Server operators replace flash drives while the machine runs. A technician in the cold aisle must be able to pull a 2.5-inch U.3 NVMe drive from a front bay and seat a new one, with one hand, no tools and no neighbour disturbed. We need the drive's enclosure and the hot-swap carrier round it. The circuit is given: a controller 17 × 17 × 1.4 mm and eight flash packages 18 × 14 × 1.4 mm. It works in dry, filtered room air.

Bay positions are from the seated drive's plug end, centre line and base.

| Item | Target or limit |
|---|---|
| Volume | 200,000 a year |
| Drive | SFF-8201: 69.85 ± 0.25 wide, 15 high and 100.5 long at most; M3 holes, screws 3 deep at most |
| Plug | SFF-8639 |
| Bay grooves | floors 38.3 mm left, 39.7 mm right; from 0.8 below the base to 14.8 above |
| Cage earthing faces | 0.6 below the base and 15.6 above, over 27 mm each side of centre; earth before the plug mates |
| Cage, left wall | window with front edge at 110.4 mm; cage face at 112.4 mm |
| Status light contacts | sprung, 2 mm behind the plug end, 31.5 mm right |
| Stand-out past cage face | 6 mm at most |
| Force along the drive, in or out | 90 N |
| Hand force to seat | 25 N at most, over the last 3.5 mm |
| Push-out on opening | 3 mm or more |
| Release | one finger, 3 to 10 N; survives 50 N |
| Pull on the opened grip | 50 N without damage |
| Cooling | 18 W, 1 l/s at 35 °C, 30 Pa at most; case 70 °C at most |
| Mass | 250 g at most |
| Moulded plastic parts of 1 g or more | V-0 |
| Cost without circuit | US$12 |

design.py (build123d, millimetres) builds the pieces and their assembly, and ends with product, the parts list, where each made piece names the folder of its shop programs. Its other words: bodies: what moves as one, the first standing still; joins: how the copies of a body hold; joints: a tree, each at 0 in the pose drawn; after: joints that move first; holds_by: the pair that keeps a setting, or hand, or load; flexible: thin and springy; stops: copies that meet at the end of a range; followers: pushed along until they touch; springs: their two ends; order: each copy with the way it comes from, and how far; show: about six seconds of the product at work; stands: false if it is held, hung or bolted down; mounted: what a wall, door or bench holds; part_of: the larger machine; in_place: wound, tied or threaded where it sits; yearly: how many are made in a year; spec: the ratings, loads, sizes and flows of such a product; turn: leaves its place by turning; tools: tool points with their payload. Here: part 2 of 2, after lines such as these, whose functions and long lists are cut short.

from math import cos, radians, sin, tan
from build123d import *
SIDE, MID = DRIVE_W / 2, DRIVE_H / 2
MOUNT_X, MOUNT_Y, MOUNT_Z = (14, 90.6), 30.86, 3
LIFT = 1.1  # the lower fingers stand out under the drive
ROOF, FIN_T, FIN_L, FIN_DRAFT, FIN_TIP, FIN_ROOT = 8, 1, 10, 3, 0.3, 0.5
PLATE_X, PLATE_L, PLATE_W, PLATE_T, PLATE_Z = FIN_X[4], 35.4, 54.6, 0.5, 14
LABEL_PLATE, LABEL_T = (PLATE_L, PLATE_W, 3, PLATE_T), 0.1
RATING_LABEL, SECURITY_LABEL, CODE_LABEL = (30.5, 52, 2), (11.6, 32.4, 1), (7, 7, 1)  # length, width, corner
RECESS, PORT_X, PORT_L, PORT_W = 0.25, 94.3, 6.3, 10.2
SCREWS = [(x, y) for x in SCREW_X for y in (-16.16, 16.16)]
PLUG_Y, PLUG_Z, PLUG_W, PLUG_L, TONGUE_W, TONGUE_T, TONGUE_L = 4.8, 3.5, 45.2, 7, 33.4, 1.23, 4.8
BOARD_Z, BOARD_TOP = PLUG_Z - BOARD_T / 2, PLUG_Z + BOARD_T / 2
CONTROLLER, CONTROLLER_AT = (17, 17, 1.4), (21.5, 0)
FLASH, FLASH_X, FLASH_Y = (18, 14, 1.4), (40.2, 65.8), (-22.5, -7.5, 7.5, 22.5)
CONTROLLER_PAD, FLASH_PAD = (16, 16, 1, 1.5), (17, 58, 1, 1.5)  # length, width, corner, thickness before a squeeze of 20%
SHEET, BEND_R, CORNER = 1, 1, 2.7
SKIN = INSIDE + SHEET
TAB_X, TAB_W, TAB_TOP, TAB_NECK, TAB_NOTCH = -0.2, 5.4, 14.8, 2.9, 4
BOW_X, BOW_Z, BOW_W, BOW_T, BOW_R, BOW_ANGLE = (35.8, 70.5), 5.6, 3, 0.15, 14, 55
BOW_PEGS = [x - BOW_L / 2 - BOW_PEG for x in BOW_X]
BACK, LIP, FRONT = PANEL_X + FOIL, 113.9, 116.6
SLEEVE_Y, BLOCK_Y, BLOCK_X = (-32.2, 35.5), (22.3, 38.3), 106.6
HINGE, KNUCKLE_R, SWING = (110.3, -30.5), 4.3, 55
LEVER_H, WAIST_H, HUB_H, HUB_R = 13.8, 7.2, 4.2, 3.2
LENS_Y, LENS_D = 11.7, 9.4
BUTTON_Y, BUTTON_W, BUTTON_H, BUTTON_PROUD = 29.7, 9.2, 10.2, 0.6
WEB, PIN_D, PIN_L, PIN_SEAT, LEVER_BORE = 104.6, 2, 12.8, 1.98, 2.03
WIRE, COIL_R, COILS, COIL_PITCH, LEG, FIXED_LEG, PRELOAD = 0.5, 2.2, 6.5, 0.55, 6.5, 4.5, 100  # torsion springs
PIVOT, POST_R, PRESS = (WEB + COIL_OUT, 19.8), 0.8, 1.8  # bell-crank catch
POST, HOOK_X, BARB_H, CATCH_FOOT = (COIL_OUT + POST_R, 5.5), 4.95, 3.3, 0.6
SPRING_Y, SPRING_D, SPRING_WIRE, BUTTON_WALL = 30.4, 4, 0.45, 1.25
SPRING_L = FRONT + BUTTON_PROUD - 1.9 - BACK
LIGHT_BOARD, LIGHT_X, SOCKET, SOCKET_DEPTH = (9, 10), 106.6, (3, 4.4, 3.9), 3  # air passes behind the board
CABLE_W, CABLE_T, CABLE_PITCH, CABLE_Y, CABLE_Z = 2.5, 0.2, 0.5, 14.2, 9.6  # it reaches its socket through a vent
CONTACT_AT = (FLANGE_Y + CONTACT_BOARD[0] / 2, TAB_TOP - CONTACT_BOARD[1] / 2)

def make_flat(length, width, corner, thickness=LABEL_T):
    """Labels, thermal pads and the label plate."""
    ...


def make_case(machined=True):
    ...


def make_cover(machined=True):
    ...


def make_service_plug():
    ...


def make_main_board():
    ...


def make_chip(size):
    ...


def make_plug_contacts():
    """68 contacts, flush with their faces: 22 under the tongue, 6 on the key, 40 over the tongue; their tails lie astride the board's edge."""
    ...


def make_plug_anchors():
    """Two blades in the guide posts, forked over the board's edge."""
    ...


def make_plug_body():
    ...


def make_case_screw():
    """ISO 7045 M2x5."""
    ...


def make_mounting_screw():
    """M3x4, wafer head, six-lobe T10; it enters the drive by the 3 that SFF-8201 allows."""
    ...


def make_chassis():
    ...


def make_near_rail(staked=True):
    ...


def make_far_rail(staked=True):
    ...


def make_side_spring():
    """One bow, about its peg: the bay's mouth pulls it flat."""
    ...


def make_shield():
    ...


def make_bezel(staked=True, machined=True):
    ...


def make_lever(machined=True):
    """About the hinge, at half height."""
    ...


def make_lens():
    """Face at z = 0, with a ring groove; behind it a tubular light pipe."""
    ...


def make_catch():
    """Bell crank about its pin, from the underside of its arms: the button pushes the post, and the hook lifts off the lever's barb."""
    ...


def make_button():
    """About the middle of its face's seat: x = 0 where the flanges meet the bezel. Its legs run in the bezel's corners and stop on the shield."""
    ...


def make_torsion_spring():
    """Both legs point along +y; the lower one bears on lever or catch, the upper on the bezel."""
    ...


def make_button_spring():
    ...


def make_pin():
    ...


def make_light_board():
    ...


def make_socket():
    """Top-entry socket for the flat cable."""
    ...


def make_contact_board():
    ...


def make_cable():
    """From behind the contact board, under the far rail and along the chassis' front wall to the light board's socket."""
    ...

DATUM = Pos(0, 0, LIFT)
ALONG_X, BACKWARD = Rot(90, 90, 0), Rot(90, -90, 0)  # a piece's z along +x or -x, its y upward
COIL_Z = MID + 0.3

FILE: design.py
if __name__ == "__main__":
    flash, flash_pad, case_screw, mounting_screw = make_chip(FLASH), make_flat(*FLASH_PAD), make_case_screw(), make_mounting_screw()
    side_spring, torsion_spring, pin = make_side_spring(), make_torsion_spring(), make_pin()
    assembly = Compound(children=[
        DATUM * make_chassis(),  # Chassis-1
        DATUM * make_case(),  # Finned case-1
        DATUM * make_cover(),  # Cover-1
        DATUM * Pos(PORT_X, 0, 0) * make_service_plug(),  # Service plug-1
        DATUM * Pos(0, 0, BOARD_Z) * make_main_board(),  # Main board-1
        DATUM * Pos(0, PLUG_Y, PLUG_Z) * make_plug_body(),  # Connector-1
        DATUM * Pos(0, PLUG_Y, PLUG_Z) * make_plug_contacts(),  # Connector contacts-1
        DATUM * Pos(0, PLUG_Y, PLUG_Z) * make_plug_anchors(),  # Connector anchors-1
        DATUM * Pos(*CONTROLLER_AT, BOARD_TOP) * make_chip(CONTROLLER),  # Controller-1
        *[DATUM * Pos(x, y, BOARD_TOP) * flash for x in FLASH_X for y in FLASH_Y],  # Flash chip
        DATUM * Pos(*CONTROLLER_AT, BOARD_TOP + CONTROLLER[2]) * make_flat(*CONTROLLER_PAD),  # Controller thermal pad-1
        *[DATUM * Pos(x, 0, BOARD_TOP + FLASH[2]) * flash_pad for x in FLASH_X],  # Flash thermal pad
        *[DATUM * Pos(x, y, ROOF) * case_screw for x, y in SCREWS],  # Case screw
        DATUM * Pos(PLATE_X, 0, PLATE_Z) * make_flat(*LABEL_PLATE),  # Label plate-1
        DATUM * Pos(PLATE_X - 1.2, 0, PLATE_Z + PLATE_T) * make_flat(*RATING_LABEL),  # Rating label-1
        DATUM * Pos(76, 7.5, PLATE_Z + PLATE_T + LABEL_T) * make_flat(*SECURITY_LABEL),  # Security label-1
        DATUM * Pos(61.7, 0, RECESS - LABEL_T) * make_flat(*CODE_LABEL),  # Code label-1
        *[DATUM * Location((x, s * SKIN, MOUNT_Z), (-90 * s, 0, 0)) * mounting_screw for x in MOUNT_X for s in (-1, 1)],  # Mounting screw
        DATUM * make_near_rail(),  # Near rail-1
        DATUM * make_far_rail(),  # Far rail-1
        *[DATUM * Pos(x, SKIN, BOW_Z) * side_spring for x in BOW_PEGS],  # Side spring
        DATUM * make_shield(),  # EMI shield-1
        DATUM * make_bezel(),  # Bezel-1
        DATUM * Pos(*HINGE, MID) * make_lever(),  # Lever-1
        DATUM * Pos(FRONT, LENS_Y, MID) * ALONG_X * make_lens(),  # Lens-1
        DATUM * Pos(*PIVOT, MID - HUB_H + CATCH_FOOT) * make_catch(),  # Catch-1
        DATUM * Pos(LIP, BUTTON_Y, MID) * make_button(),  # Button-1
        DATUM * Pos(BACK, SPRING_Y, MID) * ALONG_X * make_button_spring(),  # Button spring-1
        *[DATUM * Pos(*at, COIL_Z) * torsion_spring for at in (HINGE, PIVOT)],  # Torsion spring
        *[DATUM * Pos(*at, MID - PIN_L / 2) * pin for at in (HINGE, PIVOT)],  # Pin
        DATUM * Pos(LIGHT_X, LENS_Y, MID) * ALONG_X * make_light_board(),  # Light board-1
        DATUM * Pos(LIGHT_X, CABLE_Y, CABLE_Z) * BACKWARD * make_socket(),  # Cable socket-1
        DATUM * Pos(TAB_X - SHEET, *CONTACT_AT) * BACKWARD * make_contact_board(),  # Contact board-1
        DATUM * Pos(0, 0, CABLE_Z) * make_cable(),  # Flat cable-1
    ])


def copies(name, count):
    return [f"{name}-{k + 1}" for k in range(count)]


def made(folder, material, finish, **more):
    return {"folder": folder, "material": material, "finish": finish, **more}


def put(way, travel, *names):
    return {"put": list(names), "from": way, "travel": travel}


UP, DOWN, AHEAD, BEHIND, NEAR, FAR = [0, 0, 1], [0, 0, -1], [1, 0, 0], [-1, 0, 0], [0, -1, 0], [0, 1, 0]
LEVEL = LIFT + MID
U3_PLUG = "SFF-8639 68-contact plug, straddle mount"

product = {
    "name": "2.5 inch U.3 NVMe SSD in a hot-swap carrier",
    "yearly": 200000,
    "pieces": {
        "Finned case": made("finned_case", "aluminium A380", "black paint"),
        "Cover": made("cover", "aluminium A380", "black paint"),
        "Service plug": made("service_plug", "TPE", "#1590e0 plastic"),
        "Main board": made("main_board", "FR4", "green plastic"),  # power and management copper only; no PCIe, flash or DRAM lines
        "Connector": {"bought": U3_PLUG, "material": "LCP", "finish": "#303236 plastic", "grams": 2},
        "Connector contacts": {"bought": U3_PLUG, "material": "phosphor bronze", "finish": "gold", "grams": 0.6},
        "Connector anchors": {"bought": U3_PLUG, "material": "brass C260", "finish": "tin", "grams": 0.2},
        "Controller": {"bought": "NVMe PCIe 4.0 controller chip BGA 17 x 17, 6 W", "finish": "dark grey plastic", "grams": 1.5},
        "Flash chip": {"bought": "TLC NAND flash chip 1 TB BGA 18 x 14, 0.9 W", "finish": "black plastic", "grams": 0.7},
        "Controller thermal pad": made("controller_pad", "silicone", "grey plastic"),  # both pads: ceramic-filled, 6 W/mK
        "Flash thermal pad": made("flash_pad", "silicone", "grey plastic"),
        "Case screw": {"bought": "ISO7045 M2x5", "finish": "blackened steel"},
        "Label plate": made("label_plate", "aluminium 5052-H32", "black paint"),
        "Rating label": made("rating_label", "PET", "white plastic"),
        "Security label": made("security_label", "PET", "#bcd8d6 plastic"),
        "Code label": made("code_label", "PET", "white plastic"),
        "Chassis": made("chassis", "stainless steel 304", "stainless steel"),
        "Mounting screw": {"bought": "wafer head six-lobe screw M3x4 with locking patch", "material": "steel", "finish": "zinc steel", "grams": 0.4,
                           "threads": [{"male": True, "d": 3, "pitch": 0.5, "from": [0, 0, 0], "to": [0, 0, -4]}]},
        "Near rail": made("near_rail", "PC-ABS V0", "black plastic", set=True),
        "Far rail": made("far_rail", "PC-ABS V0", "black plastic", set=True),
        "Side spring": made("side_spring", "stainless spring steel 301", "stainless steel", flexible=True),
        "EMI shield": made("emi_shield", "stainless spring steel 301", "stainless steel", flexible=True),
        "Bezel": made("bezel", "zinc", "black paint", set=True),
        "Lever": made("lever", "zinc", "black paint"),
        "Lens": made("lens", "PC", "#2c2f30 clear plastic"),
        "Catch": made("catch", "acetal (POM)", "black plastic"),
        "Button": made("button", "PC-ABS V0", "#8e2442 plastic"),
        "Button spring": made("button_spring", "stainless steel 304", "stainless steel"),
        "Torsion spring": made("torsion_spring", "stainless spring steel 301", "stainless steel", flexible=True),
        "Pin": made("pin", "stainless steel 420", "stainless steel"),
        "Light board": made("light_board", "FR4", "green plastic"),  # all four signals show in the lens; the button isn't lit
        "Cable socket": {"bought": "top-entry push-in FFC socket, 4 ways at 0.5", "material": "LCP", "finish": "white plastic", "grams": 0.1},
        "Contact board": made("contact_board", "FR4", "white plastic"),
        "Flat cable": {"bought": "flat flexible cable, 4 ways at 0.5, 131 long", "material": "polyimide", "finish": "#b8741a plastic", "grams": 0.2, "flexible": True},
    },
    "bodies": {"carrier": ["Chassis-1"], "lever": ["Lever-1", "Lens-1"], "button": ["Button-1"], "catch": ["Catch-1"]},
    "joins": [
        *[[part, "Main board-1", "solder"] for part in ["Connector contacts-1", "Connector anchors-1", "Controller-1", *copies("Flash chip", 8)]],
        # the pads are laid on the chips; their own tack and the case's squeeze keep them there
        ["Controller thermal pad-1", "Controller-1", "rests"],
        *[[pad, chip, "rests"] for pad, row in zip(copies("Flash thermal pad", 2), (slice(4), slice(4, 8))) for chip in copies("Flash chip", 8)[row]],
        ["Service plug-1", "Cover-1", "snap"],
        ["Label plate-1", "Finned case-1", "glue"], ["Rating label-1", "Label plate-1", "glue"],
        ["Security label-1", "Rating label-1", "glue"], ["Code label-1", "Cover-1", "glue"],
        *[[part, "Chassis-1", "stake"] for part in ("Near rail-1", "Far rail-1", "Bezel-1")],
        *[[part, "Bezel-1", "press"] for part in copies("Pin", 2)],
        ["Lens-1", "Lever-1", "glue"],
        ["Contact board-1", "Chassis-1", "glue"], ["Flat cable-1", "Chassis-1", "glue"],
        ["Flat cable-1", "Contact board-1", "solder"], ["Flat cable-1", "Cable socket-1", "press"],
        ["Cable socket-1", "Light board-1", "solder"], ["Light board-1", "Bezel-1", "glue"],
    ],
    "joints": [
        {"name": "button", "type": "slide", "on": "carrier", "moves": "button", "at": [FRONT, BUTTON_Y, LEVEL], "axis": BEHIND, "range": [0, PRESS]},
        {"name": "catch", "type": "hinge", "on": "carrier", "moves": "catch", "at": [*PIVOT, LEVEL], "axis": UP, "range": [0, 18]},
        {"name": "lever", "type": "hinge", "on": "carrier", "moves": "lever", "at": [*HINGE, LEVEL], "axis": DOWN, "range": [0, SWING],
         "after": {"button": PRESS}, "holds_by": ["Catch-1", "Lever-1"]},
    ],
    "followers": [{"joint": "catch", "between": ["Catch-1", "Button-1", "Lever-1"], "toward": -1}],
    "stops": [{"joint": "button", "at": 0, "between": ["Button-1", "Bezel-1"]}, {"joint": "button", "at": PRESS, "between": ["Button-1", "EMI shield-1"]},
              {"joint": "lever", "at": 0, "between": ["Lever-1", "Bezel-1"]}, {"joint": "lever", "at": SWING, "between": ["Lever-1", "Bezel-1"]}],
    "springs": [
        {"copy": "Button spring-1", "from": ["carrier", [BACK, SPRING_Y, LEVEL]], "to": ["button", [BACK + SPRING_L, SPRING_Y, LEVEL]]},
        *[{"copy": spring, "from": ["carrier", [x - COIL_R, y + FIXED_LEG, LIFT + COIL_Z + COILS * COIL_PITCH]], "to": [body, [x + COIL_R, y + LEG, LIFT + COIL_Z]]}
          for spring, body, (x, y) in (("Torsion spring-1", "lever", HINGE), ("Torsion spring-2", "catch", PIVOT))],
    ],
    "order": [
        {"group": "electronics", "steps": [
            {"put": ["Main board-1"]}, put(UP, 10, "Controller-1", *copies("Flash chip", 8)), put(BEHIND, 10, "Connector-1", "Connector contacts-1", "Connector anchors-1")]},
        {"group": "drive", "steps": [
            {"put": ["Cover-1"]}, put(DOWN, 10, "Service plug-1"), put(UP, 15, "@electronics"),
            put(UP, 10, "Controller thermal pad-1", *copies("Flash thermal pad", 2)), put(UP, 15, "Finned case-1"), put(UP, 20, *copies("Case screw", len(SCREWS))),
            put(UP, 10, "Label plate-1"), put(UP, 10, "Rating label-1"), put(UP, 10, "Security label-1"), put(DOWN, 10, "Code label-1")]},
        {"group": "handle", "steps": [{"put": ["Lever-1"]}, put(AHEAD, 15, "Lens-1"), put(UP, 10, "Torsion spring-1")]},
        {"group": "latch", "steps": [{"put": ["Catch-1"]}, put(UP, 10, "Torsion spring-2")]},
        {"group": "light", "steps": [{"put": ["Light board-1"]}, put(BEHIND, 10, "Cable socket-1")]},
        {"group": "front", "steps": [
            {"put": ["Bezel-1"]}, put(BEHIND, 20, "Button-1"), {"put": ["@latch"], "path": [[0, -4.5, 0], [20, 0, 0]]}, put(UP, 20, "Pin-2"),
            {"put": ["@handle"], "turn": {"at": [LIP, BLOCK_Y[0], LEVEL], "axis": UP, "angle": 4}, "path": [[0, -1.5, 0], [20, 0, 0]]},  # hooked in, then swung home
            put(UP, 20, "Pin-1"), put(BEHIND, 20, "@light")]},
        # the front lies face down in the riveting nest, and takes spring, shield and chassis in turn
        {"put": ["@front"]}, put(BEHIND, 20, "Button spring-1"), put(BEHIND, 20, "EMI shield-1"), put(BEHIND, 20, "Chassis-1"),
        {"put": ["Flat cable-1"], "in_place": "threaded"}, put(BEHIND, 10, "Contact board-1"),  # soldered through the tab's notch
        put(FAR, 10, *copies("Side spring", 2)), put(FAR, 15, "Far rail-1"), put(NEAR, 15, "Near rail-1"), put(UP, 25, "@drive"),
        put(NEAR, 10, "Mounting screw-1", "Mounting screw-3"), put(FAR, 10, "Mounting screw-2", "Mounting screw-4"),
    ],
    "show": [{"light": True, "seconds": 1}, {"move": {"button": PRESS}, "seconds": 0.6}, {"move": {"lever": SWING}, "seconds": 1.2},
             {"move": {"button": 0}, "seconds": 0.5}, {"move": {"lever": 5}, "seconds": 1.2}, {"move": {"lever": 0}, "seconds": 1}],
    "stands": False, "mounted": ["Near rail-1", "Far rail-1"], "part_of": "server",
    "spec": {"mates": [["Finned case-1", "drive 2.5"]], "swap": {"pull": AHEAD, "grip": "Lever-1", "release": "button", "tools": False},
             "air": {"in": AHEAD, "watts": 18, "rise": 15, "m_s": 3}, "volts": 12, "watts": 18,
             "work": [{"drive": "button", "by": "finger", "out": "catch", "travel": 17}],
             "loads": [{"joint": "lever", "newtons": 50}, {"joint": "button", "newtons": 50},  # a finger's full force
                       *[{"on": "Bezel-1", "newtons": 90, "way": way, "at": [*HINGE, LEVEL]} for way in (BEHIND, AHEAD)]]},  # plug's force, drag and hand
}
